Subject: Six-axis robot for die casting cells

We build and sell automation for die casting foundries. Our customers want a six-axis robot arm that takes castings out of the machine and passes them on. Please design it complete, with its pedestal, its supply connections and an air-driven gripper for castings. We plan 800 a year.

It must carry 235 kg, gripper included, with the centre of mass 300 mm in front of the tool flange, and reach 2.55 m from the first axis to the wrist centre. The axes, from the base up, need ±170°, -65 to +85°, -180 to +70°, ±300°, ±120° and ±360°, at 100, 90, 90, 170, 120 and 190°/s. The wrist housing has to pass between the dies, so keep it under 450 mm wide, hoses apart.

Our fitters have a 2 t crane: the whole must stay below 1,900 kg without a casting. The fixed foot with its connections gets 1.1 by 1.5 m of floor. The floor is wet, so raise the base at least 250 mm.

Release agent, water and metal dust fly about. Motors, gears and electrical parts must be sealed to IP67. If power or air fails, the arm must stand still and the gripper keep its hold. A fitter must be able to free each axis by hand from outside. The robot must know its position after 18 months in store.

Tools bolt to an ISO 9409-1-160 flange. Our controller has its own cabinet, with six 400 V three-phase drive outputs, 24 V DC and an RS-422 link. Its cables end in a 46-pole size 24B plug and a 12-pole M23 plug. Works air is 6 bar, on G1/4.

We machine, cut gears, grind, cut and fold sheet, weld, paint and assemble in house. Regular suppliers cast, forge, mould, extrude, sinter, coil springs, heat-treat, plate and make circuit boards.

# The design

**What the load does to each axis**

The payload weighs 235 × 9.81 = 2,305 N and acts 500 mm beyond the wrist centre (200 to the flange, 300 to the load). Stretched out, its lever is 2.73 m at the shoulder, 1.66 m at the elbow and 0.5 m at the wrist: 6,300, 3,830 and 1,150 N m, before the arm's own weight.

**Design decisions**

1. **A plain serial arm.** A parallelogram would put the elbow motor low on the frame, but its rod falls in line with the arm within 180° of travel. Axis 3 needs 250°, so its motor and reducer sit at the elbow. The links are 320 mm forward to the shoulder, 1,075 mm of lower arm, a 200 mm elbow offset and 1,142.5 mm to the wrist. At +85° the reach is 320 + 1,071 + 1,160 = 2,551 mm.

2. **Springs carry half the shoulder load.** With arm and payload out straight, axis 2 would have to hold about 13,400 N m (estimate). A counterweight taking 7,000 N m at 0.5 m behind the axis would weigh 1,430 kg and break the mass limit. Three nested coil springs in a swinging shell pull on the lower arm instead. Their force rises from 18 kN upright to 32 kN at +85°, where the lever is 221 mm: about 7,000 N m. The rod's thinnest section, 27 mm, then sees 32,000 / 573 = 56 MPa.

3. **Bought cycloidal reducers on axes 1, 2, 3 and 6.** Their main bearings also carry the links, so these joints need no others. Axis 1 is hollow, for the cables.

4. **Our own gears on axes 4 and 5.** Axis 4 needs a hollow shaft for the wrist cables, so a 112-tooth wheel sits on the tube itself. In the wrist, a bevel pair in the fork's body drives spur gears inside one cheek. The last pinion of each train runs in eccentric bushes, which take out the play at assembly.

| Axis | Must hold, N m | Motor × ratio, N m | Joint rated / peak, N m |
|---|---|---|---|
| 1 | upright axis | 22 × 191.35 = 4,210 | 3,100 / 7,750 |
| 2 | 6,400 after springs | 28 × 242.73 = 6,800 | 5,400 / 13,500 |
| 3 | 5,600 | 22 × 270.18 = 5,940 | 4,000 / 10,000 |
| 4 | 1,250 | 16.5 × 86.2 = 1,420 | 1,350 / 2,900 |
| 5 | 1,250 | 16.5 × 101.6 = 1,680 | 1,400 / 2,300 |
| 6 | 475, load 206 mm off axis | 6.5 × 125.8 = 820 | 690 / 1,340 |

   The needs of axes 2 and 3 include estimated link masses. Those of 4 to 6 are the payload alone, 206 mm off axis 6, which makes the lever of axes 4 and 5 √(500² + 206²) = 541 mm.

5. **Motors 5 and 6 in the wrist.** Driving them from behind the elbow takes two concentric shafts, about 1 m long, and more bevel gears, whose twist and play add up at the tool. Motor 5 weighs 13 kg and sits about 0.62 m from the elbow, which costs axis 3 only 80 N m.

6. **Ductile iron castings for the links.** Most links join bearing seats, oil rooms and cable ways in one hollow body. Welding would need many pieces and more machining after distortion; aluminium has less than half the stiffness in the same space. The lower arm's shank has 14 mm walls. The tube is 128 mm outside and 100 mm inside just behind its front bearing, where the payload causes 2.66 kN m / 129,000 mm³ = 21 MPa.

7. **A welded pedestal, and all connections at the rear.** A 50 mm plate on four square tubes raises the base 280 mm. One sheet steel box holds both sockets, the air union and the regulator.

8. **Standing still, and being freed.** Every motor has a spring-applied brake. Six guarded buttons on the frame's cover release them singly. In a power cut they work from a 24 V release battery, which is to come with the robot but isn't in the model yet, and plugs into the power socket in place of the controller's cable: 2 Ah / 0.7 A = 2.9 h for the largest brake. It feeds only the brake board's supply, so no brake opens until its button is pressed. Resolvers give the angles, and a battery keeps the turn counts: 3.6 Ah / 0.2 mA = 18,000 h, or 25 months.

9. **Cables through the joints.** The harness rises through axis 1, passes the elbow in conduits and runs through the tube. Motor phases are single cores in sleeves, which bear the twist. At axis 5 a clip turns twist into bending.

10. **A gripper beside the flange.** A 100 mm cylinder moves two jaws through a yoke, on a welded bracket. The bracket's foot is as round as the flange, and two gussets carry its back plate, which starts 100 mm in front of the flange: run down to the foot, it would stand about 30 mm inside the fork at the end of axis 5. A bistable valve and check valves in the cylinder's ports keep the grip when air or power fails.

**How the pieces are made at 800 a year**

- Nine iron links and balancer castings: sand cast, with cores for their hollows, 3 mm of stock on machined faces, then milled or turned.
- Rear cover: sand-cast aluminium. Gear and cable covers: gravity die-cast aluminium, drafted.
- Gears: 16MnCr5, hobbed, case-hardened and ground, with 0.03 mm of play a mesh.
- Pins, rod, piston, bushes: turned; the rod and the eccentric bushes are also ground.
- Sheet covers, plates, brackets: laser cut (the pedestal's plate is flame cut), folded or welded where needed.
- Springs: hot coiled, shot peened and preset. Dampers: compression-moulded rubber. Rubber gaskets: die cut. Gripper body, levers, yoke and rod eye: milled from the block.
- Bought: motors, reducers, bearings, bevel pair, seals, valve, cylinder, connectors, clamps.

**Order of assembly and service**

1. Weld the pedestal. Fit reducer 1 and its cable pipe under the frame, then the base, and bolt this unit down with four M24 bolts.
2. Add the service box, reducer 2 and the lower arm.
3. Build the arm housing with tube, gears and reducer 3; bolt it to the lower arm.
4. Build the wrist on the bench. Shims set the bevel gears and bearing preload. Bolt it to the tube.
5. Fit the cradle, then the balancer. A press holds the springs until the rod eye is on, and a spindle in the end cover holds them until the eye is pinned. Service needs the same spindle.
6. Fit motors 1 to 4, boards, harness, socket plate, covers and gripper. Fill with oil and calibrate against the notched plates.

**Check against the brief**

- Payload: to be tested. By estimate every motor holds it when stretched out, but with at most 6% in hand on axes 2 and 3 before losses. Both exceed their reducers' mean rating there, so a work cycle mustn't dwell in that position. Reducer life is to be worked out from the buyer's work cycle, which we must ask for, and tested.
- Reach: met, 2,551 mm for 2,550.
- Ranges: met on axes 1, 2, 3 and 5, whose stops lie beyond them, with this gripper too. At 120° on axis 5 the back plate's nearest corner, √(142² + 60²) = 154 mm off axis 6 and 300 mm from the wrist centre, stands 0.866 × 300 - 0.5 × 154 = 183 mm from the fork's midplane; the fork's highest point, an oil plug, is at 162 mm. Axes 4 and 6 are open: whether the gripper's air conduit follows them to their ends together is to be tested, and so is the cables' life at some 380° of twist a metre.
- Speeds: to be tested. They need 2,030 to 4,050 rpm at the motors, and the big motors give rated torque only to about 1,950 rpm (4,500 W / 22 N m). At 90°/s, fully stretched, axis 2 takes 6,400 × 1.57 = 10,000 W and axis 3 8,800 W. Axis 4, at 170°/s, takes 1,250 × 2.97 = 3,700 W. Their motors are rated 5,700, 4,500 and 3,000 W, and must be stronger, and heavier, unless their peak curves cover this.
- Wrist width: met, 205 + 202 = 407 mm, under 450. The gripper's air conduit hangs outside this.
- Mass, below 1,900 kg: to be weighed. The budget is 1,610 kg; the parts as drawn come to about 1,710 kg (estimate), to which stronger motors and new end stops will add.
- Floor space: met, 0.94 × 1.28 m of 1.1 × 1.5 m with the hose loop; the controller's plugs and cables must stay within the 0.41 m behind the socket plate. Height: met, 280 mm where 250 is the least.
- IP67: to be tested. The tube's rear mouth and the cable pivot are open; behind them lie motor 5, insulated cables, sealed plugs and one pivot bearing, which has no seal on that side and must get one.
- Holding without power or air: brakes, valve and check valves are provided; to be tested. The brakes' torque is still to be specified: at the motor, axis 2 needs at least 6,400 / 242.73 = 26.4 N m and axis 3 21 N m.
- Release by hand: met with 24 V present. In a power cut it stays open until the release battery is specified and drawn; without it a pinned person couldn't be freed. It must hang at the cell on its charger. Once freed, any axis but the first can sink under its load, so the arm must first be slung or propped, and a sign at the buttons must say so. Position memory: to be tested; 25 months by calculation, before self-discharge.
- Flange: met for the holes and the 100 mm centring recess; the disk's 214 mm rim is no centring face. The standard's outside centring, 200 mm, is missing: the disk needs a step of that size, unless the buyer tells us that all tools centre in the recess. Controller plugs and air: met.

Other weak spots:

- Each finger tip presses 4,000 / 2 × 25 / 206 = 240 N. At a friction of 0.2 the pair holds only about 10 kg. Heavier castings must rest on the fingers, or need another gripper. This leaves no margin for swings and stops: the fingers must lock round the casting by shape, worked out for the heaviest one. The tips lie 664 mm in front of the flange, not 300, so a casting there must also stay well below the rated load.
- The rubber dampers stop only a slow overrun. At 90°/s the stretched payload alone carries 2,160 J, which over 16 mm of rubber means 135 kN. Axis 1 has only a bare steel pin, and at 100°/s the payload, 3.05 m out, brings 235 / 2 × (1.745 × 3.05)² = 3,330 J. Axes 1 to 3 need stops that halt the full load at full speed, even if they are crushed by it; stroke and seats have to be worked out, on axis 2 short of where the balancer's springs close.
- No joint has an encoder on its output, so the controller doesn't see gear play or wind-up.

Open points, not yet in the model that follows:

- These hold up its release: locking fingers, end stops of axes 1 to 3, motors 2 to 4, the brakes' torque, the release battery, the sign at the release buttons, the pivot bearing's second seal, the flange's outside centring.

design.py (build123d, millimetres) builds the pieces and their assembly, and ends with product, the parts list, where each made piece names the folder of its shop programs. Its other words: bodies: what moves as one, the first standing still; joins: how the copies of a body hold; joints: a tree, each at 0 in the pose drawn; loops: pins that close a linkage; couples: gears, screws, belts and cables; springs: their two ends; order: each copy with the way it comes from, and how far; show: about six seconds of the product at work; stands: false if it is held, hung or bolted down; mounted: what a wall, door or bench holds; along: threaded on before the wire is fixed; yearly: how many are made in a year; spec: the ratings, loads, sizes and flows of such a product; drives: what moves each axis; tools: tool points with their payload; unit: two parts of one bought reducer or screw; harnesses: wires and cables with their ends, holds and runs, cut to length; tolerances: datums, sizes and fits that matter, by piece. Part 1 of 5:

FILE: design.py
"""Six-axis foundry robot, 235 kg at 2.55 m, on its pedestal, with a service box and a casting gripper."""

import math
from bisect import bisect
from collections import defaultdict, namedtuple
from functools import cache
from itertools import accumulate

from build123d import *


# ---------------------------------------------------------------- Sizes

# Skeleton. With all axes at zero, x points forward and y to the robot's left.
PEDESTAL_H = 280
SHOULDER_X, SHOULDER_Z = 320, 780
LOWER_ARM, ELBOW_OFFSET, UPPER_ARM, WRIST = 1075, 200, 1142.5, 200
POSE = {1: -111, 2: 4, 3: 32, 4: -168, 5: -39, 6: 162}
RANGE = {1: (-170, 170), 2: (-65, 85), 3: (-180, 70), 4: (-300, 300), 5: (-120, 120), 6: (-360, 360)}
SPEED = {1: 100, 2: 90, 3: 90, 4: 170, 5: 120, 6: 190}
PAYLOAD, LOAD_CENTRE = 235, 300

# Workshop
STOCK = 3  # on the machined faces of castings
LEAD_IN = 1
DIAMOND_PLAY, DIAMOND_LAND = 0.04, 0.2  # a diamond pin's play across its lands, and their width as a share of its diameter: it takes up 0.1 each way
PIN_POSITION = 0.08  # position tolerance of pilots and pin holes
PLAY = 0.06  # comes off the diameter of a spigot or a slip fit
TIGHT, SHANK_TIGHT, HUB_TIGHT, RING_TIGHT = 0.02, 0.03, 0.05, 0.05  # interference of small or thin bearing rings, the shanks of pinions and diamond pins, small hubs and large rings
SHRUNK = 0.08  # interference of the large hubs, which go on hot and carry the peak torque by friction
END_FLOAT = 0.3  # of a gear shaft between its two bearings
SHIM, CUP_SHIM = 1, 0.5  # picked at assembly: they set the depth of both bevel gears, and the preload of the pivot and cross shaft bearings
GASKET, GASKET_GAP = 1, 0.8  # rubber gaskets are squeezed to the gap; those of the two covers that carry bearings are metal, and keep their thickness
RIM = 22  # width of a cover's sealing face
PITCH = {4: 0.7, 5: 0.8, 6: 1, 8: 1.25, 10: 1.5, 12: 1.75, 16: 2, 24: 3, 30: 2, 13.16: 1.337, 20.96: 1.814}
TAP_DRILL = {4: 3.3, 5: 4.2, 6: 5, 8: 6.8, 10: 8.5, 12: 10.2, 16: 14, 24: 21, 30: 28, 13.16: 11.8, 20.96: 19}
CLEAR = {4: 4.5, 5: 5.5, 6: 6.6, 8: 9, 10: 11, 12: 13, 16: 17.5}
HEAD = {4: 7, 5: 8.5, 6: 10, 8: 13, 10: 16, 12: 18, 16: 24}  # ISO 4762
G14, G12 = 13.16, 20.96  # ISO 228 pipe threads G1/4 and G1/2

# Bought drives
# wall: of the shell; bore: the stator's, as a share of its outside; heads: the winding's overhang at each end of the stack
Motor = namedtuple("Motor", "side length holes screw flange shaft shank wall bore heads", defaults=[8, 0.6, 16])
BIG_MOTOR = Motor(side=174, length=250, holes=141, screw=12, flange=18, shaft=40, shank=22)
SHOULDER_MOTOR = BIG_MOTOR._replace(length=280)
# Tooth-wound with ten poles: its thin yoke and short heads leave an air gap of 79 x 101, where 16.5 N m is 17 kPa
ARM_MOTOR = Motor(side=124, length=235, holes=100, screw=8, flange=14, shaft=28, shank=14, wall=4, bore=0.68, heads=8)
HAND_MOTOR = Motor(side=114, length=228, holes=92, screw=8, flange=14, shaft=28, shank=14)
MOTOR_PILOT, MOTOR_NOSE, MOTOR_CAP, SHANK_L = 95, 30, 48, 32
# out: from the flange to the carrier's face; shoulder: to where the carrier bears in the case
Reducer = namedtuple("Reducer", "ratio pilot ring cord flange thick bolt_r bolts body carrier out shoulder", defaults=[20])
REDUCER = {
    1: Reducer(191.35, pilot=387, ring=380.6, cord=3.53, flange=440, thick=60, bolt_r=207, bolts=16, body=424, carrier=320, out=95),
    2: Reducer(242.73, pilot=350, ring=339.3, cord=5.7, flange=398, thick=38, bolt_r=188, bolts=32, body=350, carrier=316, out=90),
    3: Reducer(270.176, pilot=282, ring=276, cord=3.53, flange=330, thick=38, bolt_r=154, bolts=24, body=284, carrier=256, out=68),
    6: Reducer(125.8, pilot=171, ring=164.7, cord=3.53, flange=171, thick=26, bolt_r=76, bolts=18, body=162, carrier=130, out=50, shoulder=14),
}
SPIGOT = 5  # depth to which a carrier enters its link

# Pedestal, base and service box
PLATE, PLATE_T, LEG, LEG_AT, SOLE, SOLE_T = 880, 50, 120, 350, 180, 20
DRUM_R, FOOT, FOOT_IN, FOOT_H, ANCHOR_R = 340, 360, 175, 45, 400
DECK_Z, NECK_Z, SNOUT_X = 186, 225, -395
BOX_X, BOX_W, BOX_TOP, BOX_T, SOCKET_X, SOCKET_T = -740, 540, 225, 3, -650, 4
PIPE_D, PIPE_FLANGE = 120, 144

# Frame
FRAME_Z, FRAME_R, FRAME_ROOF, FRAME_TOP = 315, 240, 388, 405
MOTOR_1_R, MOTOR_1_ANGLE, MOTOR_1_Z = 165, 140, 445
FRAME_FACE_Y, FRAME_BACK_Y, MOTOR_2_Y = -55, 20, 75
POCKET_Y, BOARD_Y, SHELF_Z, SHELF_LOW = 150, 45, 360, 280
STOP_R, STOP_D, STOP_SEAT = 262, 40, 44
SMB_SIZE, BRAKE_BOARD_SIZE, BOARD_T = (130, 90), (70, 110), 1.6

# Balancer
TRUNNION = (-345, -245, 615)
EAR_R, EAR_GAP, EYE_STACK = 228, 63, 60
SHELL_R, SHELL_BORE, SHELL_REAR, SHELL_FRONT, SPRING_SEAT = 165, 304, -175, 360, 338
BOSS_Y, CRADLE_IN, CRADLE_OUT, TRUNNION_BEARING_Y = 185, 188, 248, 196
ROD_D, ROD_L, EYE_NECK, EYE_W = 50, 515, 100, 56
ROD_BUSH = (ROD_D, 55, 40)  # ISO 3547
# Together 18 kN upright and 32 kN at full stroke. step: how far its seats stand in from those of the outer spring
Spring = namedtuple("Spring", "wire outer coils free step hand")
OUTER_SPRING, MIDDLE_SPRING, INNER_SPRING = Spring(24, 292, 6.5, 825, 0, "right"), Spring(19, 230, 8.5, 825, 7, "left"), Spring(15, 178, 10.5, 780, 14, "right")
PISTON_SEAT = 4
SPRINGS = {"Outer spring": OUTER_SPRING, "Middle spring": MIDDLE_SPRING, "Inner spring": INNER_SPRING}

# Lower arm: height, rear, front, outer side, inner side, fullness, parting
ARM_ROWS = [(-171, -18, 18, -268, -165, 4, -235), (-160, -62, 62, -279, -163, 5, -238), (-125, -118, 118, -301, -161, 6, -246),
            (-70, -157, 157, -326, -160, 7, -256), (0, -171, 185, -350, -162, 7, -268), (150, -112, 240, -364, -188, 7, -288),
            (320, -48, 275, -374, -222, 7, -303), (520, -52, 262, -384, -242, 7, -316), (750, -115, 202, -398, -252, 7, -328),
            (900, -160, 165, -404, -272, 7, -335), (1075, -148, 148, -388, -280, 7, -334), (1150, -127, 127, -369, -281, 6, -326),
            (1200, -78, 78, -343, -282, 5, -318), (1221, -18, 18, -326, -284, 4, -310)]
ARM_WALL, ARM_HUB_R, ELBOW_HUB_R, ARM_FLANGE = 14, 174, 150, 26
SHOULDER_FACE_Y = FRAME_FACE_Y - REDUCER[2].out
HOUSE_FACE_Y = -200
ELBOW_FACE_Y = HOUSE_FACE_Y - REDUCER[3].out
LUG_T, DAMPER_H = 36, 36

# Arm housing and tube shaft, along axis 4 from above the elbow
BARREL_X, CASE_X, CASE_SEAM, COVER_X, DOME_X = 310, -108, -170, -245, -325
MOTOR_3_Y, MOTOR_4_X, TRAIN_ANGLE = -40, -100, -10
FRONT_BEARING_X, REAR_BEARING_X, WHEEL_4_X, SHAFT_4_X = 242, -125, -203, -220
TUBE_END, TUBE_FLANGE_R, TUBE_FLANGE_T, TUBE_PILOT, HATCH_Y = 672.5, 122, 26, 190, 116
BRACKET_X, BRACKET_T = 285, 10

# Wrist, from its centre
FORK_REAR = TUBE_END - UPPER_ARM
FORK_ROWS = [(FORK_REAR - STOCK, -122, 122, -122, 122, 2, 0), (-440, -123, 123, -123, 123, 2, 0), (-380, -136, 136, -137, 137, 2.6, 0),
             (-310, -144, 144, -160, 160, 3.6, 0), (-265, -144, 144, -156, 156, 3.8, 0), (-222, -143, 143, -145, 145, 4.4, 0),
             (-160, -138, 138, -130, 130, 5, 0)]
CHEEK_IN, CHEEK_FLOOR, CHEEK_SEAM, CHEEK_OUT, CHEEK_BOSS = 100, 112, 150, 205, 88
PIVOT_BEARING_Y, SHAFT_5_Y, MOTOR_5_X, LID_SPIGOT = 97, 99, -405, 146
TILT_R, TILT_Y, MOTOR_6_X, REDUCER_6_X, DISK_R = 92, 85, 45, 124, 107

# Gears: module, teeth, shift
Gear = namedtuple("Gear", "module teeth shift")
# The shift of the last stage of axis 4 lets the wheel's tips slide past the rib of the bearing ring on its pinion.
MOTOR_PINION, FIRST_WHEEL, PINION, WHEEL_4 = Gear(1.25, 14, 0.3), Gear(1.25, 140, -0.3), Gear(2.5, 13, 0.5), Gear(2.5, 112, -0.5)
BEVEL_PINION, BEVEL_WHEEL = Gear(2, 14, 0.4), Gear(2, 70, -0.4)
CROSS_PINION, IDLER, SECOND_WHEEL = Gear(2, 15, 0.3), Gear(2, 47, -0.3), Gear(2, 97, 0.3)
TILT_PINION, WHEEL_5 = Gear(4, 14, 0.3), Gear(4, 44, -0.3)
BACKLASH = 0.015  # comes off each ground tooth
# The last pinion of axes 4 and 5 runs in two eccentric bushes, which are pressed in at the turn that takes the play out of its mesh
BUSH_D, ECCENTRIC = 55, 0.15
BUSH_CLOSURE = 0.03  # a bush is drawn as fitted; its bore is ground larger by what it closes when it is pressed in

# Bearings and seals: bore, outside, width
GEAR_BEARING, FRONT_BEARING, REAR_BEARING = (20, 47, 14), (160, 220, 38), (120, 165, 29)
PIVOT_BEARING, CROSS_BEARING, ROLLER_BEARING = (100, 140, 20), (20, 47, 15.25), (40, 80, 23)
PIPE_SEAL, FRONT_SEAL, PIVOT_SEAL, EYE_SEAL = (120, 150, 12), (190, 220, 15), (100, 120, 8), (50, 80, 8)
TRUNNION_SEAL = (60, 72, 7)

# Gripper, from the tool flange along axis 6
TOOL_PLATE_T, BACK_Y, BACK_T, BACK_END, GUSSET_Z, GUSSET_T = 25, 117, 25, 485, 25, 12
BACK_START, GUSSET_FOOT = 100, 92  # they keep the bracket off the fork at the ends of axis 5
GRIP_Y, GRIP_X, GRIP_L, GRIP_W, GRIP_H, CYLINDER_L = 206, 378, 98, 128, 110, 100
JAW_X, JAW_Z, YOKE_X, YOKE_PIN_Z, STROKE = 458, 36, 425, 11, 9
FINGER_T, FINGER_FLAT, FINGER_TIP, FINGER_R, FINGER_ANGLE = 10, 58, 123.5, 16, 18

# Cable clamps: bore for each bundle, and the size groups of DIN 3015-1 by their largest bore
TRUNK, ELBOW_BUNDLE, WRIST_BUNDLE, TUBE_BUNDLE, HAND_BUNDLE, BOARD_BUNDLE = 25, 30, 22, 14, 10, 15
Clamp = namedtuple("Clamp", "pitch length height screw")
CLAMP_GROUPS, CLAMP_W = {12: Clamp(20, 37, 27, 35), 18: Clamp(26, 42, 33, 45), 25: Clamp(33, 50, 36, 45), 32: Clamp(40, 59, 42, 50)}, 30


# ---------------------------------------------------------------- Places and patterns

WAYS = {"+x": (1, 0, 0), "-x": (-1, 0, 0), "+y": (0, 1, 0), "-y": (0, -1, 0), "+z": (0, 0, 1), "-z": (0, 0, -1)}
FLIP = Rot(180, 0, 0)
CENTRE = [(0, 0)]


def polar(r, angle, centre=(0, 0)):
    return centre[0] + r * math.cos(math.radians(angle)), centre[1] + r * math.sin(math.radians(angle))


def circle_of(r, count, first=0):
    return [polar(r, first + 360 * k / count) for k in range(count)]


def groups_of(r, count, step, middles):
    """Groups of holes on one circle, step degrees apart."""
    return [polar(r, middle + step * (k - (count - 1) / 2)) for middle in middles for k in range(count)]


def corners(w, h, centre=(0, 0)):
    return [(centre[0] + i * w / 2, centre[1] + j * h / 2) for i, j in ((1, 1), (-1, 1), (-1, -1), (1, -1))]


def seat(way, level, at=(0, 0)):
    """A place whose z looks along way, at that level of the axis; at gives the other two coordinates."""
    origin = list(at)
    origin.insert("xyz".index(way[1]), level)
    return Plane(origin, x_dir=(0, 1, 0) if way[1] == "x" else (1, 0, 0), z_dir=WAYS[way]).location


def seats(way, level, points=CENTRE):
    return [seat(way, level, p) for p in points]


def on(place, z=0, points=CENTRE):
    """A pattern in a place's own coordinates."""
    return [place * Pos(u, v, z) for u, v in points]


def under(place, z=0, points=CENTRE):
    """The same pattern, looking the other way."""
    return [p * FLIP for p in on(place, z, points)]


def interference(bearing_size):
    return TIGHT if bearing_size[0] <= 100 else RING_TIGHT


def journal(bearing_size):
    return bearing_size[0] + interference(bearing_size)


def housing_bore(bearing_size):
    return bearing_size[1] - interference(bearing_size)


def centres(a, b):
    return a.module * (a.teeth + b.teeth) / 2


# ---------------------------------------------------------------- Shapes

def outline(discs, grow=0):
    """The face inside a belt that runs anticlockwise round discs (u, v, radius)."""
    discs = [(Vector(u, v), r + grow) for u, v, r in discs]
    normals = []
    for (a, ra), (b, rb) in zip(discs, discs[1:] + discs[:1]):
        normals.append(math.atan2((b - a).Y, (b - a).X) - math.acos((ra - rb) / (b - a).length))
    point = lambda k, t: discs[k][0] + Vector(math.cos(t), math.sin(t)) * discs[k][1]
    edges = []
    for k, end in enumerate(normals):
        start = normals[k - 1]
        edges.append(Edge.make_three_point_arc(point(k, start), point(k, start + (end - start) % math.tau / 2), point(k, end)))
        edges.append(Edge.make_line(point(k, end), point((k + 1) % len(discs), end)))
    return Face(Wire(edges))


def oblong(w, h, r, centre=(0, 0)):
    """The discs of a rectangle with round corners."""
    return [(*p, r) for p in corners(w - 2 * r, h - 2 * r, centre)]


def polygon(points):
    """A face through corners (u, v) or (u, v, radius)."""
    ends, edges = [], []
    for before, here, after in zip(points[-1:] + points[:-1], points, points[1:] + points[:1]):
        p = Vector(here[:2])
        if len(here) == 2:
            ends.append((p, None, p))
            continue
        a, b = (Vector(before[:2]) - p).normalized(), (Vector(after[:2]) - p).normalized()
        half = math.acos(a.dot(b)) / 2
        leg = here[2] / math.tan(half)
        ends.append((p + a * leg, p + (a + b).normalized() * here[2] * (1 / math.sin(half) - 1), p + b * leg))
    for (start, middle, end), following in zip(ends, ends[1:] + ends[:1]):
        if middle is not None:
            edges.append(Edge.make_three_point_arc(start, middle, end))
        edges.append(Edge.make_line(end, following[0]))
    return Face(Wire(edges))


def across(axis, level):
    """The sketch plane across an axis, with the other two coordinates in their order."""
    return seat({"x": "+x", "y": "-y", "z": "+z"}[axis], level)


def loops_at(solid, axis, levels):
    k = "xyz".index(axis)
    return [e for e in solid.edges() if any(all(abs(tuple(e @ t)[k] - level) < 1e-4 for t in (0, 0.5, 1)) for level in levels)]


def slab(axis, start, end, face, edge=0):
    """A face extruded along an axis, with an edge radius at its end."""
    solid = Solid.extrude(across(axis, start) * face, Vector(WAYS["+" + axis]) * (end - start))
    return solid.fillet(edge, loops_at(solid, axis, [end])) if edge else solid


def tiers(axis, discs, levels, edge=0):
    """An outline that grows or shrinks from level to level (level, growth), blended where the slope changes and at its end."""
    solid = Solid.make_loft([(across(axis, level) * outline(discs, grow)).outer_wire() for level, grow in levels], ruled=True)
    return solid.fillet(edge, loops_at(solid, axis, [level for level, _ in levels[1:]])) if edge else solid


def block(xs, ys, zs, edge=0):
    solid = Solid.make_box(*(abs(b - a) for a, b in (xs, ys, zs)), Plane((min(xs), min(ys), min(zs))))
    return solid.fillet(edge, solid.edges()) if edge else solid


def turned(profile, axis="z", at=(0, 0)):
    """A profile of (radius, level) or (radius, level, blend) revolved about an axis."""
    return seat("+" + axis, 0, at) * Solid.revolve(Plane.XZ * polygon(profile), 360, Axis.Z)


def rod(d, start, end, axis="z", at=(0, 0)):
    return seat("+" + axis, min(start, end), at) * Solid.make_cylinder(d / 2, abs(end - start))


def ring(bore, outside, start, end):
    return turned([(bore / 2, start), (outside / 2, start), (outside / 2, end), (bore / 2, end)])


def hexagon(flats, start, end):
    return slab("z", start, end, polygon(circle_of(flats / math.sqrt(3), 6)))


def section(x, y0, y1, z0, z1, n, mid, draft):
    """A link's outline at x, widest at the parting mid. n: 2 is an ellipse, 7 nearly square."""
    y, half, edges = (y0 + y1) / 2, (y1 - y0) / 2, []
    for high in (z1 - mid, z0 - mid):
        lean = math.tan(math.radians(draft)) * abs(high)
        turns = [k * math.pi / 400 for k in range(401)]
        rise = [math.sin(t) ** (2 / n) if 0 < k < 400 else 0 for k, t in enumerate(turns)]
        fine = [Vector(x, y + (half - lean * r) * math.copysign(abs(math.cos(t)) ** (2 / n), math.cos(t)), mid + high * r) for t, r in zip(turns, rise)]
        run = [0, *accumulate((b - a).length for a, b in zip(fine, fine[1:]))]
        spots = [(bisect(run, s := run[-1] * k / 16) - 1, s) for k in range(1, 16)]
        points = [fine[0], *(fine[i] + (fine[i + 1] - fine[i]) * ((s - run[i]) / (run[i + 1] - run[i])) for i, s in spots), fine[-1]]
        ways = [Vector(0, -lean, way * high).normalized() * (run[-1] / 16) for way in (1, -1)]
        edges.append(Edge.make_spline(points, ways, parameters=list(range(17)), scale=False))
    return Wire(edges)


def even(rows, count):
    """Rows at even steps, on curves that pass through the given ones without overshooting."""
    steps = [math.hypot(b[0] - a[0], max(abs(v - u) for u, v in zip(a[1:5], b[1:5]))) for a, b in zip(rows, rows[1:])]
    rates = [[(v - u) / h for u, v in zip(a, b)] for a, b, h in zip(rows, rows[1:], steps)]
    slopes = [rates[0], *([2 * p * q / (p + q) if p * q > 0 else 0 for p, q in zip(a, b)] for a, b in zip(rates, rates[1:])), rates[-1]]
    for i in range(count):
        s, k = i * sum(steps) / (count - 1), 0
        while k < len(steps) - 1 and s > steps[k]:
            s, k = s - steps[k], k + 1
        t, h = s / steps[k], steps[k]
        yield [(1 + 2 * t) * (1 - t) ** 2 * a + t * (1 - t) ** 2 * h * p + t * t * (3 - 2 * t) * b + t * t * (t - 1) * h * q
               for a, b, p, q in zip(rows[k], rows[k + 1], slopes[k], slopes[k + 1])]


def sculpted(rows, wall=0, count=14, draft=2, at=Plane.XY):
    """A smooth solid through rows of sections; with a wall, the room inside it."""
    rows = [(x, y0 + wall, y1 - wall, z0 + wall, z1 - wall, n, mid) for x, y0, y1, z0, z1, n, mid in rows]
    return Solid.make_loft([at * section(*row, draft) for row in even(rows, count)])


def tip_r(gear):
    return gear.module * (gear.teeth / 2 + 1 + gear.shift)


def flank(gear):
    """A 20 degree involute: its base radius, and half the tooth's angle at a radius."""
    pitch_r, alpha = gear.module * gear.teeth / 2, math.radians(20)
    base, involute = pitch_r * math.cos(alpha), lambda a: math.tan(a) - a
    thick = gear.module * (math.pi / 2 + 2 * gear.shift * math.tan(alpha)) - BACKLASH
    return base, lambda r: math.degrees(thick / 2 / pitch_r + involute(alpha) - involute(math.acos(min(base / r, 1))))


def tooth_gaps(gear, start, end):
    """What the hob and the flank grinder take from a blank; a tooth stands on +x."""
    (base, half), root, tip = flank(gear), tip_r(gear) - 2.25 * gear.module, tip_r(gear)
    blend = 0.38 * gear.module if gear.module > 3 else 0  # the root fillets of the finer teeth aren't drawn
    foot = max(base, root + blend)
    corner = [(root + blend * up, half(foot) + math.degrees(blend * out / root)) for up, out in ((1, 0), (0.29, 0.29), (0, 1))]
    shares = (0, 0.1, 0.3, 0.62, 1) if gear.teeth < 50 else (0, 0.4, 1)
    radii, step, edges = [foot + share * (tip + 0.05 - foot) for share in shares], 360 / gear.teeth, []
    for k in range(gear.teeth):
        rising, falling = ([polar(r, k * step + side * half(r)) for r in radii] for side in (-1, 1))
        up, down = ([Edge.make_three_point_arc(*side[n:n + 3]) for n in range(0, len(side) - 1, 2)] for side in (rising, falling[::-1]))
        edges += [*up, Edge.make_line(rising[-1], falling[-1]), *down]
        near, far = [polar(r, k * step + turn) for r, turn in corner], [polar(r, (k + 1) * step - turn) for r, turn in corner[::-1]]
        floor = [(falling[0], near[0]), (near[-1], far[0]), (far[-1], polar(foot, (k + 1) * step - half(foot)))]
        edges += [Edge.make_line(a, b) for a, b in floor if math.dist(a, b) > 1e-6] + [Edge.make_three_point_arc(*arc) for arc in (near, far) if blend]
    return slab("z", start, end, Face(Wire.make_circle(tip + 2), [Wire(edges)]))


# ---------------------------------------------------------------- Machined features
# Each stands at places whose z looks out of the metal, and runs from there to its depth.

Cut = namedtuple("Cut", "kind places size depth core", defaults=[0])


def facing(places, d, core=0, stock=STOCK + 1):
    """A round face at these places; core is the opening that is already there."""
    return Cut("face", [p * Pos(0, 0, stock) for p in places], d, stock, core)


def flat(places, w, h, stock=STOCK + 1):
    return Cut("flat", [p * Pos(0, 0, stock) for p in places], (w, h), stock)


def rim(way, level, discs):
    """The sealing face round an outline."""
    return Cut("rim", [seat(way, level) * Pos(0, 0, STOCK + 1)], seen_from(way, discs), STOCK + 1)


def seen_from(way, discs):
    return [(u, -v, r) for u, v, r in discs[::-1]] if way in ("-x", "+y", "-z") else discs


def bore(places, d, depth, core=None):
    """A finished seat with a lead-in."""
    return Cut("bore", places, d, depth, d - 2 * STOCK if core is None else core)


def bearing_seat(places, size, depth, core):
    """A seat that takes a bearing's outer ring tight."""
    return bore(places, housing_bore(size), depth, core)


def recess(places, d, depth, core=0):
    return Cut("face", places, d, depth, core)


def drilled(places, d, depth):
    return Cut("drill", places, d, depth)


def reamed(places, d, depth):
    return Cut("ream", places, d, depth)


def tapped(places, d, depth):
    return Cut("tap", places, d, depth)


def sunk(places, d, above):
    """A counterbore or spot face whose floor lies at these places."""
    return Cut("sink", [p * Pos(0, 0, above) for p in places], d, above)


def circlip_groove(places):
    """DIN 472 for a bore of 80; its near flank lies at these places."""
    return Cut("groove", places, 83.5, 2.65, 80)


def drill_depth(cut):
    return cut.depth + {"tap": 2 * PITCH.get(cut.size, 0), "ream": 0.5}.get(cut.kind, 0)


def removed(cut):
    """The metal that one feature takes away."""
    if cut.kind == "flat":
        return slab("z", -cut.depth, 0, outline(oblong(*cut.size, 10)))
    if cut.kind == "rim":
        return slab("z", -cut.depth, 0, outline(cut.size, 4) - outline(cut.size, -min(RIM + 4, min(r for *_, r in cut.size) - 1)))
    r, deep = cut.size / 2, -cut.depth
    wall = [(r, 0), (r, deep)]
    if cut.kind == "bore":
        wall = [(r + LEAD_IN, 0), (r, -LEAD_IN), (r, deep)]
    if cut.kind == "tap":
        wall += [(TAP_DRILL[cut.size] / 2, deep), (TAP_DRILL[cut.size] / 2, -drill_depth(cut))]
    if cut.kind == "ream":
        wall += [(r - 0.1, deep), (r - 0.1, -drill_depth(cut))]
    point = wall[-1][0] / math.tan(math.radians(59)) if cut.kind in ("drill", "tap", "ream") else 0
    return turned([(0, 0), *wall, (0, wall[-1][1] - point)])


def machine(cuts):
    """Takes the features from the part that is being built: faces and seats first, then the holes."""
    for kinds in (("face", "flat", "rim"), ("bore", "sink"), ("drill", "tap", "ream", "groove")):
        tools = [place * solid for cut in cuts if cut.kind in kinds for solid in [removed(cut)] for place in cut.places]
        if tools:
            add(tools, mode=Mode.SUBTRACT)


def hollow(*solids):
    add(list(solids), mode=Mode.SUBTRACT)


def threads_of(cuts):
    return [{"male": False, "d": cut.size, "pitch": PITCH[cut.size], "from": tuple(p.position), "to": tuple((p * Pos(0, 0, -cut.depth)).position)}
            for cut in cuts if cut.kind == "tap" for p in cut.places]


# ---------------------------------------------------------------- Where things sit on their links

SHOULDER, ELBOW = (SHOULDER_X, SHOULDER_Z), (0, -ELBOW_OFFSET)
SHAFT_4 = polar(centres(WHEEL_4, PINION), TRAIN_ANGLE)
MOTOR_4 = polar(centres(WHEEL_4, PINION) + centres(FIRST_WHEEL, MOTOR_PINION), TRAIN_ANGLE)
SHAFT_5, CROSS_AT = (-centres(WHEEL_5, TILT_PINION), 0), (-300, 0)
TRAIN_SPAN, IDLER_ARM = SHAFT_5[0] - CROSS_AT[0], centres(SECOND_WHEEL, IDLER)
IDLER_ANGLE = 180 - math.degrees(math.acos((TRAIN_SPAN ** 2 + IDLER_ARM ** 2 - centres(IDLER, CROSS_PINION) ** 2) / (2 * TRAIN_SPAN * IDLER_ARM)))
IDLER_AT = polar(IDLER_ARM, IDLER_ANGLE, SHAFT_5)
BUSH_4, BUSH_5 = ((u, v + ECCENTRIC) for u, v in (SHAFT_4, SHAFT_5))
LID_SEAT = seat("+y", CHEEK_FLOOR + 1, CROSS_AT)

# A reducer's z points from its flange to its output, a motor's from its flange to its shaft.
REDUCER_SEAT = {1: seat("-z", FRAME_Z), 2: seat("-y", FRAME_FACE_Y, SHOULDER), 3: seat("-y", HOUSE_FACE_Y, ELBOW), 6: seat("+x", REDUCER_6_X)}
CARRIER_SEAT = {1: seat("-z", FRAME_Z), 2: seat("-y", FRAME_FACE_Y), 3: seat("-y", HOUSE_FACE_Y, (0, LOWER_ARM)), 6: seat("+x", REDUCER_6_X - WRIST)}
MOTOR_SEAT = {1: Rot(0, 0, MOTOR_1_ANGLE) * seat("-z", MOTOR_1_Z, (MOTOR_1_R, 0)) * Rot(0, 0, 90), 2: seat("-y", MOTOR_2_Y, SHOULDER) * Rot(0, 0, 180),
              3: seat("-y", MOTOR_3_Y, ELBOW), 4: seat("-x", MOTOR_4_X, MOTOR_4) * Rot(0, 0, 90), 5: seat("+x", MOTOR_5_X), 6: seat("+x", MOTOR_6_X)}
MOTOR = {1: BIG_MOTOR, 2: SHOULDER_MOTOR, 3: BIG_MOTOR, 4: ARM_MOTOR, 5: ARM_MOTOR, 6: HAND_MOTOR}
ELBOW_GROUPS = (30, 150, 270)


def elbow_holes(middles):
    return groups_of(112, 5, 11, middles) + groups_of(93, 4, 13, middles) + groups_of(73, 2, 17, middles)


CASE_HOLES = {k: circle_of(r.bolt_r, r.bolts, 180 / r.bolts) for k, r in REDUCER.items()}
CARRIER_HOLES = {1: circle_of(125, 12, 15), 2: circle_of(135, 20, 9), 3: elbow_holes(ELBOW_GROUPS), 6: groups_of(54, 4, 24, (60, 180, 300))}
CARRIER_SCREW = {1: 16, 2: 16, 3: 12, 6: 12}
CARRIER_DOWEL = {1: (12, (0, 125)), 2: (12, (0, 108)), 3: (12, (0, 105)), 6: (8, (54, 0))}  # diameter and place
DOWEL_DEPTH, DRAIN_Y, DRAIN_Z = 11, 125, 201

# With its axis at zero, each plate's notch points at a mark on the next link. A plate's x runs to its notch
LUGS = [Pos(0, -130, 238), Pos(0, -218, LOWER_ARM) * Rot(0, 209, 0) * Pos(0, 0, 222)]
SYNC_HOLES = [(0, 0), (14, 0)]
SYNC_SEAT = {"base": seat("-x", -292, (0, 231)) * Rot(0, 0, -90), "frame": seat("+z", SHOULDER_Z + 237, (SHOULDER_X, -57)) * Rot(0, 0, -90),
             "lower arm": LUGS[1] * seat("+y", 24, (0, -4)) * Rot(0, 0, 90), "arm housing": seat("+x", BARREL_X, (0, -157)) * Rot(0, 0, 90),
             "fork": seat("+x", 121, (-140, 0))}

# The ear lies on the line from axis 2 to the trunnions while the arm stands upright.
EAR = polar(EAR_R, math.degrees(math.atan2(TRUNNION[2] - SHOULDER_Z, TRUNNION[0] - SHOULDER_X)))


def clamp_size(bundle):
    return next(size for largest, size in CLAMP_GROUPS.items() if bundle <= largest)


# A clamp's x runs along its bundle.
CLAMPS = {
    "base": [(seat("-z", 112, (-265, 0)), TRUNK)],
    "frame": [(seat("-x", clamp_size(TRUNK).height / 2, (0, 600)) * Rot(0, 0, -90), TRUNK),
              (Rot(0, 0, 55) * seat("+x", FRAME_R + 8, (0, 362)) * Rot(0, 0, 180), TRUNK)],
    "lower arm": [(seat("-y", -258, (10, 45)) * Rot(0, 0, 90), TRUNK), (seat("-y", -408, (-30, 850)) * Rot(0, 0, 90), ELBOW_BUNDLE)],
    "bracket": [(seat("-x", BRACKET_X, (y, 180)), ELBOW_BUNDLE) for y in (-235, -105)],
    "arm housing": [(seat("-x", 245, (-122, 116)) * Rot(0, 0, -20), WRIST_BUNDLE)],
    "rear cover": [(seat("-x", COVER_X - 10, (250, -25)) * Rot(0, 0, 50), WRIST_BUNDLE)],
    "tube": [(seat("+y", -clamp_size(TUBE_BUNDLE).height / 2, (375, 0)), TUBE_BUNDLE)],
    "fork": [(LID_SEAT * Pos(-52, 0, 8), HAND_BUNDLE)],
}


def clamp_holes(bundle):
    return [(0, side * clamp_size(bundle).pitch / 2) for side in (1, -1)]


def clamp_bosses(link, deep):
    return [place * slab("z", -deep, 0, outline(oblong(CLAMP_W + 4, clamp_size(bundle).length + 4, 8)), 2) for place, bundle in CLAMPS[link]]


def clamp_threads(link):
    return tapped([p for place, bundle in CLAMPS[link] for p in on(place, 0, clamp_holes(bundle))], 6, 14)


def sync_threads(link):
    return tapped(on(SYNC_SEAT[link], 0, SYNC_HOLES), 4, 8)


def zero_mark(place):
    return drilled([place], 3, 1)


def dowel_hole(axis):
    """In the link that sits on a reducer's carrier."""
    d, at = CARRIER_DOWEL[axis]
    return reamed(under(CARRIER_SEAT[axis], REDUCER[axis].out, [at]), d, DOWEL_DEPTH)


def motor_cuts(axis, wall, shim=0):
    """The pilot bore and four threads for a motor."""
    motor, place = MOTOR[axis], MOTOR_SEAT[axis] * Pos(0, 0, shim)
    return [bore(under(place), MOTOR_PILOT, wall), tapped(under(place, 0, corners(motor.holes, motor.holes)), motor.screw, 1.75 * motor.screw)]


# ---------------------------------------------------------------- Base

QUARTERS = (0, 90, 180, 270)
FOOT_HOLES = groups_of(ANCHOR_R, 2, 15, (45, 135, 225, 315))
ANCHORS = corners(*(2 * v for v in polar(ANCHOR_R, 37.5)))
EYE_HOLES = corners(666, 626)
SNOUT_HOLES, EARTH_AT = corners(226, 90, (0, 90)), (-60, 139)
DRAIN_PLUG, DRAIN_SEAL = seat("+y", 219, (0, DRAIN_Z)), seat("+z", NECK_Z - SPIGOT - 2.8, (0, DRAIN_Y))  # under the reducer of axis 1


@cache
def base_casting():
    with BuildPart() as casting:
        add(turned([(0, 14), (DRUM_R + 2, 14, 4), (DRUM_R, 122, 8), (DRUM_R - 14, 138, 8), (220, 168, 12), (214, NECK_Z + STOCK), (0, NECK_Z + STOCK)]))
        foot = slab("z", 16, FOOT_H, polygon([(FOOT_IN, 250), (250, FOOT_IN), (FOOT, FOOT_IN, 14), (FOOT, FOOT, 36), (FOOT_IN, FOOT, 14)]), 5)
        sole = slab("z", -STOCK, 20, outline([(*p, 34) for p in FOOT_HOLES[:2]]))
        web = polygon([(270, 30), (FOOT - 8, 30), (FOOT - 8, 50, 6), (308, 120, 12), (270, 126)])
        webs = [slab(axis, FOOT_IN + 6, FOOT_IN + 22, web) for axis in "xy"]
        add([Rot(0, 0, turn) * solid for turn in QUARTERS for solid in (foot, sole, *webs)])
        rib = slab("y", -8, 8, polygon([(232, 150), (318, 128), (318, 142), (308, 160, 6), (244, 177, 6), (232, 166)]))
        add([Rot(0, 0, turn) * rib for turn in range(-150, 151, 10)])
        add(slab("x", -280, SNOUT_X - STOCK, outline(oblong(260, 132, 16, (0, 88)))))
        add(block((-292, -228), (-22, 22), (135, 268), 5))  # the stop pin meets this lug
        add(DRAIN_PLUG * rod(30, -15, STOCK))
        hollow(turned([(0, -10), (DRUM_R - 12, -10), (DRUM_R - 16, 120, 14), (204, 154, 14), (196, DECK_Z - STOCK, 12), (56, DECK_Z - STOCK, 6), (56, 240), (0, 240)]),
               slab("x", -300, -420, outline(oblong(190, 84, 20, (0, 82)))))
        add(clamp_bosses("base", 32))
    return casting.part


BASE_CUTS = [
    facing(seats("-z", 0, circle_of(ANCHOR_R - 4, 4, 45)), 180),
    sunk(on(CARRIER_SEAT[1], FRAME_Z - DECK_Z, CARRIER_HOLES[1]), 26, STOCK + 1),
    facing(seats("+z", NECK_Z), 440, 108),
    bore(seats("+z", NECK_Z), REDUCER[1].carrier, SPIGOT, 108),
    bore(seats("+z", NECK_Z - SPIGOT), PIPE_FLANGE, 6, 108),
    facing(seats("+z", FOOT_H - 2, FOOT_HOLES), 53),
    drilled(seats("+z", FOOT_H - 2, FOOT_HOLES), 30, FOOT_H),
    flat(seats("-x", SNOUT_X, [(0, 88)]), 270, 142),
    drilled(on(CARRIER_SEAT[1], FRAME_Z - DECK_Z, CARRIER_HOLES[1]), CLEAR[16], 36),
    tapped(seats("+z", FOOT_H, EYE_HOLES), 16, 33),
    tapped(seats("-x", SNOUT_X, SNOUT_HOLES), 10, 20),
    tapped(seats("-x", SNOUT_X, [EARTH_AT]), 6, 14),
    facing([DRAIN_PLUG], 34, stock=STOCK), tapped([DRAIN_PLUG], G14, 15), drilled(on(DRAIN_PLUG, -18), 11, 82),
    sunk([DRAIN_SEAL], 30, 3), drilled([DRAIN_SEAL], 10, 16),
    clamp_threads("base"), dowel_hole(1), sync_threads("base"),
]


def make_base():
    with BuildPart() as base:
        add(base_casting())
        machine(BASE_CUTS)
    return base.part


# ---------------------------------------------------------------- Frame

POCKET = [(352, 570, 30), (300, 640, 30), (80, 640, 30), (80, 495, 30), (110, 470, 30), (300, 470, 30)]
POCKET_HOLES = [(373, 570), (310, 658), (190, 661), (65, 655), (62, 484), (200, 449), (312, 453)]
SMB_SEAT, BRAKE_BOARD_SEAT = seat("+y", BOARD_Y, (158, 520)) * Rot(0, 0, 180), seat("+y", BOARD_Y, (275, 535)) * Rot(0, 0, 180)
BATTERY_SEAT, BATTERY_HOLES = seat("+y", BOARD_Y, (262, 622)), [(-38, 0), (38, 0)]
GLANDS, GLAND_D = [(110, 112), (180, 112)], 32
GLAND_SEATS = seats("+z", 670, GLANDS)
CRADLE_HOLES, CRADLE_DOWELS = [(28, -75), (28, 75), (140, -75), (140, 10)], [(28, 0), (140, -32)]
COLUMN_ROWS = [(385, 92, 236, -150, 120, 3, -15), (430, 88, 300, -135, 70, 3.5, -20), (500, 84, 400, -105, 26, 4, -20), (575, 84, 470, -62, 18, 5, -20)]
# Filler and drain of axis 2, and the filler of axis 1
FRAME_PLUGS = seats("+y", 42, [polar(132, 90, SHOULDER), polar(160, -62, SHOULDER)]) + seats("+z", FRAME_TOP + 5, [(-20, -150)])
LEVEL_PLUG = seat("+y", FRAME_R + 3, (0, 362))
FRAME_POSTS = seats("+y", 62, [polar(150, angle, SHOULDER) for angle in (183, 200)])
SHELF = [(-262, 0, 30), (-321, -160, 36), (-321, -325, 36), (-160, -325, 36), (10, -205, 30), (-180, 80, 30)]
SHELF_CORE_HOLES = [(-261, -290), (-280, -110), (-140, -290)]


def shelf_room():
    """The hollow of the shelf, less the webs that take the cradle's screws and dowels."""
    room = slab("z", SHELF_LOW + 18, SHELF_Z - 22, outline(SHELF, -20), 6) - rod(510, SHELF_LOW, SHELF_Z)
    outer = [outline([(TRUNNION[0] + u, TRUNNION[1] + v, 18), (-370, TRUNNION[1] + v, 18)]) for u, v in CRADLE_HOLES[:2] + CRADLE_DOWELS[:1]]
    inner = outline([(TRUNNION[0] + CRADLE_HOLES[2][0], y, 17) for y in (-370, -120)])
    return room - [slab("z", SHELF_LOW, SHELF_Z, web) for web in (*outer, inner)]


def board_holes(size):
    return corners(size[0] - 14, size[1] - 14)


BOARD_POSTS = on(SMB_SEAT, 0, board_holes(SMB_SIZE)) + on(BRAKE_BOARD_SEAT, 0, board_holes(BRAKE_BOARD_SIZE)) + on(BATTERY_SEAT, 0, BATTERY_HOLES)


@cache
def frame_casting():
    shoulder = Pos(SHOULDER_X, 0, SHOULDER_Z)
    with BuildPart() as casting:
        # Turntable with the pad of motor 1, the cradle's shelf and the stop pin's boss
        add(turned([(0, FRAME_Z - STOCK), (FRAME_R - 12, FRAME_Z - STOCK), (FRAME_R, 330, 8), (FRAME_R - 2, FRAME_TOP, 14), (0, FRAME_TOP)]))
        pad = polygon([(70, -98, 20), (248, -98, 24), (268, 0, 300), (248, 98, 24), (70, 98, 20)])
        add(Rot(0, 0, MOTOR_1_ANGLE) * slab("z", MOTOR_1_Z + STOCK, 372, pad, 12))
        # The shelf takes the balancer's 32 kN: a deep box round a third of the turntable, with a rib in front of the cradle and one to its left
        shelf = slab("z", SHELF_Z + STOCK, SHELF_LOW, outline(SHELF), 14)
        add(shelf - turned([(0, 270), (250, 270), (228, FRAME_Z + 2, 8), (0, FRAME_Z + 2)]))
        add([slab("x", -156, -112, polygon([(-326, 340), (-150, 340), (-150, 402), (-235, 402, 40), (-326, 362)])),
             slab("y", -72, -24, polygon([(-300, 340), (-190, 340), (-190, 402), (-250, 402, 30), (-300, 362)])),
             block((-297, -270), (-12, 12), (SHELF_LOW + 1, 312), 3)])
        add(slab("z", FRAME_Z - STOCK, 400, outline([(STOP_R, 0, 34), (215, 0, 44)]), 10))
        add([rod(176, 390, FRAME_TOP + 7 + STOCK), FRAME_PLUGS[2] * rod(44, -15, STOCK)])
        # Column and shoulder disc
        add(sculpted(COLUMN_ROWS, count=8, at=Plane.ZX))
        disc = slab("y", FRAME_FACE_Y + 4, FRAME_BACK_Y, outline([(*SHOULDER, 236), (120, 440, 30), (250, 440, 30)]), 16)
        add([disc, rod(412, FRAME_FACE_Y - STOCK, -20, "y", SHOULDER)])
        add(turned([(0, 10), (182, 10), (166, 40, 12), (0, 40)], "y", SHOULDER))
        add(tiers("y", oblong(186, 186, 22, SHOULDER), [(30, 5), (MOTOR_2_Y + STOCK, 0)]))
        add([place * rod(42, -26, STOCK) for place in (*FRAME_PLUGS[:2], LEVEL_PLUG)])
        add([*(place * turned([(0, -30), (15, -30), (13, 0, 2), (0, 0)]) for place in FRAME_POSTS), SYNC_SEAT["frame"] * block((-22, 24), (-16, 16), (-25, 0), 3)])
        # Stops for the lower arm's dampers, two degrees beyond the range
        reach = LUG_T / 2 + DAMPER_H
        add([shoulder * Rot(0, RANGE[2][1] + 2, 0) * block((reach, reach + 70), (-150, 8), (204, 262), 8),
             shoulder * Rot(0, RANGE[2][0] - 2, 0) * block((-reach - 70, -reach), (-150, 8), (204, 262), 8)])
        add(slab("y", -30, 8, polygon([(270, 990), (370, 990), (350, 1056, 20), (290, 1056, 20)]), 5))  # lifting lug
        add([slab("y", -10, POCKET_Y + STOCK, outline(POCKET)), *clamp_bosses("frame", 70)])
        # Oil rooms, board pocket and the hollow of the column
        hollow(turned([(0, 300), (REDUCER[1].pilot / 2 - STOCK, 300), (REDUCER[1].pilot / 2 - STOCK, FRAME_ROOF, 8), (63, FRAME_ROOF), (63, 460), (0, 460)]),
               turned([(0, -70), (172, -70), (172, -12, 10), (150, 20, 14), (MOTOR_PILOT / 2 - STOCK, 20, 6), (MOTOR_PILOT / 2 - STOCK, 90), (0, 90)], "y", SHOULDER),
               MOTOR_SEAT[1] * rod(MOTOR_PILOT - 2 * STOCK, -10, 62), rod(26, -40, 20, "y", (SHOULDER_X, 1032)))
        hollow(slab("y", POCKET_Y + 10, BOARD_Y - 11, outline(POCKET, -18), 5), slab("x", 60, 150, outline(oblong(72, 72, 24, (-36, 476)))))
        hollow(*(core - rod(428, -200, 100, "y", SHOULDER) for core in (sculpted(COLUMN_ROWS[1:], 24, count=6, at=Plane.ZX),
                                                                        slab("y", -34, -8, polygon([(124, 550), (280, 550), (124, 690)])))))
        hollow(shelf_room(), *(rod(44, SHELF_LOW - 5, SHELF_LOW + 25, at=p) for p in SHELF_CORE_HOLES))
        add([place * rod(14, -16, STOCK) for place in BOARD_POSTS])
    return casting.part


FRAME_CUTS = [
    facing(seats("-z", FRAME_Z), 450, 376), facing(seats("-z", FRAME_Z, [(STOP_R, 0)]), 96),
    bore(seats("-z", FRAME_Z, [(STOP_R, 0)]), STOP_D, STOP_SEAT, 0),
    bore(on(REDUCER_SEAT[1]), REDUCER[1].pilot, 26),
    facing(on(REDUCER_SEAT[2]), 416, 340, stock=9),
    bore(on(REDUCER_SEAT[2]), REDUCER[2].pilot, 28),
    flat(under(MOTOR_SEAT[2]), 196, 196),
    rim("+y", POCKET_Y, POCKET),
    sunk(BOARD_POSTS, 18, STOCK + 1),
    facing(FRAME_PLUGS, 48),
    flat(under(MOTOR_SEAT[1] * Pos(4, 0, 0)), 206, 204),
    flat(seats("+z", SHELF_Z, [(-296, -240)]), 122, 280),
    flat(seats("+z", SHELF_Z, [(-218, -272)]), 110, 186),
    bore(seats("-z", FRAME_ROOF), PIPE_SEAL[1], PIPE_SEAL[2] + 1, 122),
    *motor_cuts(1, 20), *motor_cuts(2, 20),
    drilled(GLAND_SEATS, GLAND_D, 19),
    tapped(on(REDUCER_SEAT[1], 0, CASE_HOLES[1]), 12, 24),
    tapped(on(REDUCER_SEAT[2], 0, CASE_HOLES[2]), 12, 26),
    tapped(seats("-z", FRAME_Z + STOP_SEAT, [(STOP_R, 0)]), 16, 26),
    tapped(on(Pos(*TRUNNION[:2], SHELF_Z), 0, CRADLE_HOLES), 16, 46),
    reamed(on(Pos(*TRUNNION[:2], SHELF_Z), 0, CRADLE_DOWELS), 16, 20),
    tapped(seats("+y", POCKET_Y, POCKET_HOLES), 6, 15),
    tapped(BOARD_POSTS, 4, 10),
    tapped([*FRAME_PLUGS, LEVEL_PLUG], G12, 26), facing([LEVEL_PLUG], 48), drilled(on(FRAME_PLUGS[1], -30) + on(LEVEL_PLUG, -30), 14, 28),
    tapped(FRAME_POSTS, 8, 16),
    clamp_threads("frame"), sync_threads("frame"), zero_mark(seat("-x", -297, (0, 290))),
]


def make_frame():
    with BuildPart() as frame:
        add(frame_casting())
        machine(FRAME_CUTS)
    return frame.part


# ---------------------------------------------------------------- Lower arm

DAMPER_SEATS = [lug * seat(way, side * LUG_T / 2) for lug in LUGS for way, side in (("+x", 1), ("-x", -1))]
ARM_BOSSES = corners(148, 164, (112, 424))
ARM_PADS = [seat("-x", -156, (-332, 1060)), seat("-x", -98, (-286, 195)) * Rot(22, 0, 0)]  # for the calibration gauge
POST_SEAT, POST_HOLES = seat("+x", 254, (-334, 622)) * Rot(0, 0, 21), [(-14, -26), (14, -26)]
EAR_IN, EAR_OUT = TRUNNION[1] + EAR_GAP / 2, TRUNNION[1] - EAR_GAP / 2
EAR_END, EAR_SEAT = EAR_OUT - 26.5, TRUNNION[1] + EYE_STACK / 2


@cache
def lower_arm_casting():
    top = (0, LOWER_ARM)
    shoulder_floor, elbow_floor = SHOULDER_FACE_Y - ARM_FLANGE - STOCK, ELBOW_FACE_Y - ARM_FLANGE - STOCK
    with BuildPart() as casting:
        add(sculpted(ARM_ROWS, count=40, draft=5, at=Plane.ZX))
        for r, face, at in ((ARM_HUB_R, SHOULDER_FACE_Y, (0, 0)), (ELBOW_HUB_R, ELBOW_FACE_Y, top)):
            add(turned([(0, face + SPIGOT + STOCK), (r, face + SPIGOT + STOCK), (r + 3, face - 38, 10), (r - 22, face - 52), (0, face - 52)], "y", at))
        ear = outline([(*EAR, 52), (-95, -25, 72)])
        add([slab("y", EAR_IN, -168, ear, 6), slab("y", EAR_OUT, EAR_END, ear, 6), rod(49, EAR_SEAT - STOCK, -200, "y", EAR)])
        add([lug * block((-LUG_T / 2, LUG_T / 2), (-110, 24), (-29, 29), 4) for lug in LUGS])
        add(slab("y", -260, -172, polygon([(-52, 196, 10), (110, 196, 10), (135, 268, 14), (40, 296, 160), (-40, 280, 14)]), 9))
        brow = Face(Wire([Edge.make_three_point_arc((-112, 842), (10, 806), (146, 846)), Edge.make_line((146, 846), (138, 872)),
                          Edge.make_three_point_arc((138, 872), (10, 834), (-104, 868)), Edge.make_line((-104, 868), (-112, 842))]))
        add(slab("y", -300, -246, brow, 6))
        add([turned([(0, -270), (24, -270), (17, -212, 3), (0, -212)], "y", p) for p in ARM_BOSSES])
        add([POST_SEAT * slab("z", -40, 0, outline(oblong(62, 92, 8)), 3), clamp_bosses("lower arm", 20)[1]])
        add([place * slab("z", -16, 0, outline(oblong(36, 44, 12)), 2) for place in ARM_PADS])
        # Hollow shank, open into the lower of the two bowls that take the screws
        shank = sculpted([row for row in even(ARM_ROWS, 40) if 60 < row[0] < 1000], ARM_WALL, draft=5, at=Plane.ZX)
        hollow(shank - rod(2 * ARM_HUB_R - 4, -450, -100, "y") - rod(2 * ELBOW_HUB_R - 2, -450, -100, "y", top))
        hollow(turned([(0, -258), (92, -258, 16), (104, shoulder_floor, 8), (155, shoulder_floor, 4), (158, -420), (0, -420)], "y"),
               turned([(0, -120), (90, -120), (80, -238, 12), (0, -238)], "y"),
               turned([(0, elbow_floor), (133, elbow_floor, 4), (136, -440), (0, -440)], "y", top),
               turned([(0, -250), (52, -250), (48, ELBOW_FACE_Y - 12, 5), (0, ELBOW_FACE_Y - 12)], "y", top))
        hollow(slab("z", 120, 215, outline(oblong(110, 84, 30, (30, -286)))), slab("y", -200, -290, outline(oblong(72, 104, 28, (112, 424)))),
               slab("y", -345, -440, outline(oblong(76, 190, 34, (-5, 700)))))
    return casting.part

LOWER_ARM_CUTS = [
    *(cut for k, r in ((2, ARM_HUB_R), (3, ELBOW_HUB_R)) for place in [under(CARRIER_SEAT[k], REDUCER[k].out - SPIGOT)]
      for cut in (facing(place, 2 * r + 8, 90), bore(place, REDUCER[k].carrier, SPIGOT, 90))),
    sunk(on(CARRIER_SEAT[2], REDUCER[2].out + ARM_FLANGE, CARRIER_HOLES[2]), 26, STOCK + 1),
    facing(on(CARRIER_SEAT[3], REDUCER[3].out + ARM_FLANGE), 254),
    bore(seats("-y", EAR_END, [EAR]), 52, EAR_SEAT - EAR_END, 0),
    bore(seats("-y", EAR_SEAT, [EAR]), 40, 16, 0),
    drilled(under(CARRIER_SEAT[2], REDUCER[2].out, CARRIER_HOLES[2]), CLEAR[16], ARM_FLANGE + 1),
    drilled(under(CARRIER_SEAT[3], REDUCER[3].out, CARRIER_HOLES[3]), CLEAR[12], ARM_FLANGE + 1),
    tapped(seats("+y", -168, [EAR]), 16, 36),
    tapped(seats("+y", -212, ARM_BOSSES), 12, 14),
    tapped(DAMPER_SEATS[::2], 8, LUG_T + 3),
    tapped(on(POST_SEAT, 0, POST_HOLES), 8, 16),
    clamp_threads("lower arm"), dowel_hole(2), dowel_hole(3), sync_threads("lower arm"), zero_mark(LUGS[0] * seat("+y", 24, (0, 6))),
]


def make_lower_arm():
    with BuildPart() as arm:
        add(lower_arm_casting())
        machine(LOWER_ARM_CUTS)
    return arm.part


# ---------------------------------------------------------------- Arm housing, rear cover and tube shaft

def round_rim(discs, count, shift=0):
    """Evenly spaced points along the middle of a sealing face."""
    line = outline(discs, -RIM / 2).outer_wire()
    return [(round(p.X, 1), round(p.Y, 1)) for p in (line.position_at((k + shift) / count) for k in range(count))]


GEAR_CASE = [(0, 0, 170), (294, -108, 36), (272, 56, 56)]
CASE_SCREWS, CASE_DOWELS = round_rim(GEAR_CASE, 14), round_rim(GEAR_CASE, 14, 0.5)[2::7]
BRACKET_HOLES = [(-104, 122), (-78, 134)]
VALVE_AT, VALVE_HOLES = (124, 152), [(170, 88), (170, 110)]
HOUSE_PAD_HOLES = corners(86, 86, (198, -22))
COVER_PLUGS = seats("-x", COVER_X + 2, [(165, 85), (215, -95)])
ELBOW_PLUGS = seats("+y", -90, [polar(122, angle, ELBOW) for angle in (270, 335)])


@cache
def arm_housing_casting():
    front = BARREL_X + STOCK
    with BuildPart() as casting:
        add(turned([(0, -125), (124, -125), (124, 105, 60), (135, 150, 60), (135, front - 12, 6), (128, front), (0, front)], "x"))
        hollow(block((-130, 108), (-60, 140), (-160, -109)))  # room for motor 3
        add(tiers("x", GEAR_CASE, [(CASE_SEAM - STOCK, 0), (CASE_X, -2)], 14))
        add(turned([(0, HOUSE_FACE_Y - STOCK), (168, HOUSE_FACE_Y - STOCK), (170, -148, 20), (128, -92, 20), (0, -92)], "y", ELBOW))
        add([slab("y", -110, MOTOR_3_Y + STOCK, outline(oblong(168, 168, 12, ELBOW))), *(place * rod(36, -30, STOCK) for place in ELBOW_PLUGS)])
        add(slab("y", -60, -160, polygon([(-112, -150, 20), (150, -190, 30), (215, -40, 40), (120, 22, 60), (-112, 22, 20)]), 18))
        add(slab("x", CASE_X - 16, MOTOR_4_X + STOCK, outline(oblong(130, 130, 14, MOTOR_4))))
        # Stops for the lower arm's dampers, two degrees beyond the range
        elbow, reach = Pos(0, 0, -ELBOW_OFFSET), LUG_T / 2 + DAMPER_H
        for end, side in ((RANGE[3][0] - 2, 1), (RANGE[3][1] + 2, -1)):
            stop = polygon([(-150, 120), (-196, 120), (-196, 178, 6), (-238, 184, 6), (-238, 244, 8), (-190, 244, 20)])
            add(elbow * Rot(0, 209 - end, 0) * slab("x", side * reach, side * (reach + 42), stop, 4))
        # Pads for the user's equipment, and the cable bracket's lug
        add([slab("z", 100, 180, outline(oblong(130, 96, 14, (165, 0))), 8), slab("z", 100, 142, outline(oblong(230, 84, 14, (0, 0))), 8),
             slab("y", 90, 140, outline(oblong(112, 112, 14, (198, -22))), 4),
             slab("x", BRACKET_X, 255, polygon([(-105, 60), (-50, 100), (-66, 150, 10), (-122, 132, 10)]))])
        hollow(turned([(0, -140), (REAR_BEARING[1] / 2 - 6, -140), (REAR_BEARING[1] / 2 - 6, -84), (95, -80, 8), (95, 112, 20), (121, 160, 20), (121, 226, 8),
                       (FRONT_BEARING[1] / 2 - 7, 230), (FRONT_BEARING[1] / 2 - 7, 330), (0, 330)], "x"),
               turned([(0, -220), (138, -220), (138, -150, 14), (100, -126, 14), (74, -110, 14), (74, -68, 10),
                       (MOTOR_PILOT / 2 - STOCK, -68, 6), (MOTOR_PILOT / 2 - STOCK, -20), (0, -20)], "y", ELBOW),
               slab("x", CASE_SEAM - 10, REAR_BEARING_X + 3, outline(GEAR_CASE, -RIM), 6),
               rod(MOTOR_PILOT - 2 * STOCK, -140, -80, "x", MOTOR_4))
        hollow(slab("x", -74, 150, outline([(-60, -20, 24), (-118, -22, 18), (-114, -48, 18), (-88, -88, 18)])),
               slab("y", -134, -82, outline([(122, -50, 25), (135, -125, 18)])), slab("z", 80, 149, outline(oblong(100, 62, 16, (165, 0))), 10))
        add(rod(20, -118, -128, "x", VALVE_HOLES[0]))  # keeps this thread blind to the oil
        add([*clamp_bosses("arm housing", 24), SYNC_SEAT["arm housing"] * block((-12, 32), (-16, 16), (-26, 0), 3)])
        add([rod(76, -115, -130 - STOCK, "x", SHAFT_4), seat("-x", REAR_BEARING_X) * ring(REAR_BEARING[1] - 12, 196, -10, STOCK)])
    return casting.part


def bearing_pocket(place, end_float=0, d=housing_bore(GEAR_BEARING)):
    """A blind seat for a gear shaft's bearing or its bush, relieved under the inner ring."""
    depth = GEAR_BEARING[2] + end_float
    return [facing([place], 82), bore([place], d, depth, 0), recess(on(place, -depth), 41, 1)]


def cup_seat(place):
    return bearing_seat([place], CROSS_BEARING, CROSS_BEARING[2] + CUP_SHIM, 0)


ARM_HOUSING_CUTS = [
    rim("-x", CASE_SEAM, GEAR_CASE),
    facing(seats("-x", REAR_BEARING_X), 202, 148),
    bearing_seat(seats("-x", REAR_BEARING_X), REAR_BEARING, REAR_BEARING[2], 150),
    *bearing_pocket(seat("-x", -130, BUSH_4), d=BUSH_D),
    facing(seats("+x", BARREL_X), 272, 200),
    bearing_seat(seats("+x", BARREL_X), FRONT_BEARING, BARREL_X - FRONT_BEARING_X, 204),
    flat(under(MOTOR_SEAT[4]), 136, 136),
    facing(on(REDUCER_SEAT[3]), 344, 270),
    bore(on(REDUCER_SEAT[3]), REDUCER[3].pilot, 28),
    flat(under(MOTOR_SEAT[3]), 172, 172),
    facing(ELBOW_PLUGS, 42), tapped(ELBOW_PLUGS, G12, 16), drilled([p * Pos(0, 0, -20) for p in ELBOW_PLUGS], 14, 32),
    *motor_cuts(3, 20), *motor_cuts(4, 23),
    tapped(on(REDUCER_SEAT[3], 0, CASE_HOLES[3]), 12, 26),
    tapped(seats("-x", CASE_SEAM, CASE_SCREWS), 8, 18),
    reamed(seats("-x", CASE_SEAM, CASE_DOWELS), 8, 12),
    tapped(seats("+x", BRACKET_X, BRACKET_HOLES), 10, 18),
    tapped(seats("+x", CASE_X, VALVE_HOLES), 6, 8),
    tapped(seats("+y", 140, HOUSE_PAD_HOLES), 8, 10),
    tapped(seats("+z", 180, corners(96, 62, (165, 0))), 12, 20),
    clamp_threads("arm housing"), sync_threads("arm housing"), zero_mark(Pos(0, 0, -ELBOW_OFFSET) * Rot(0, 209, 0) * seat("+z", 168.7, (0, -185))),
]


def make_arm_housing():
    with BuildPart() as housing:
        add(arm_housing_casting())
        machine(ARM_HOUSING_CUTS)
    return housing.part


COVER_SEAM = CASE_SEAM - GASKET
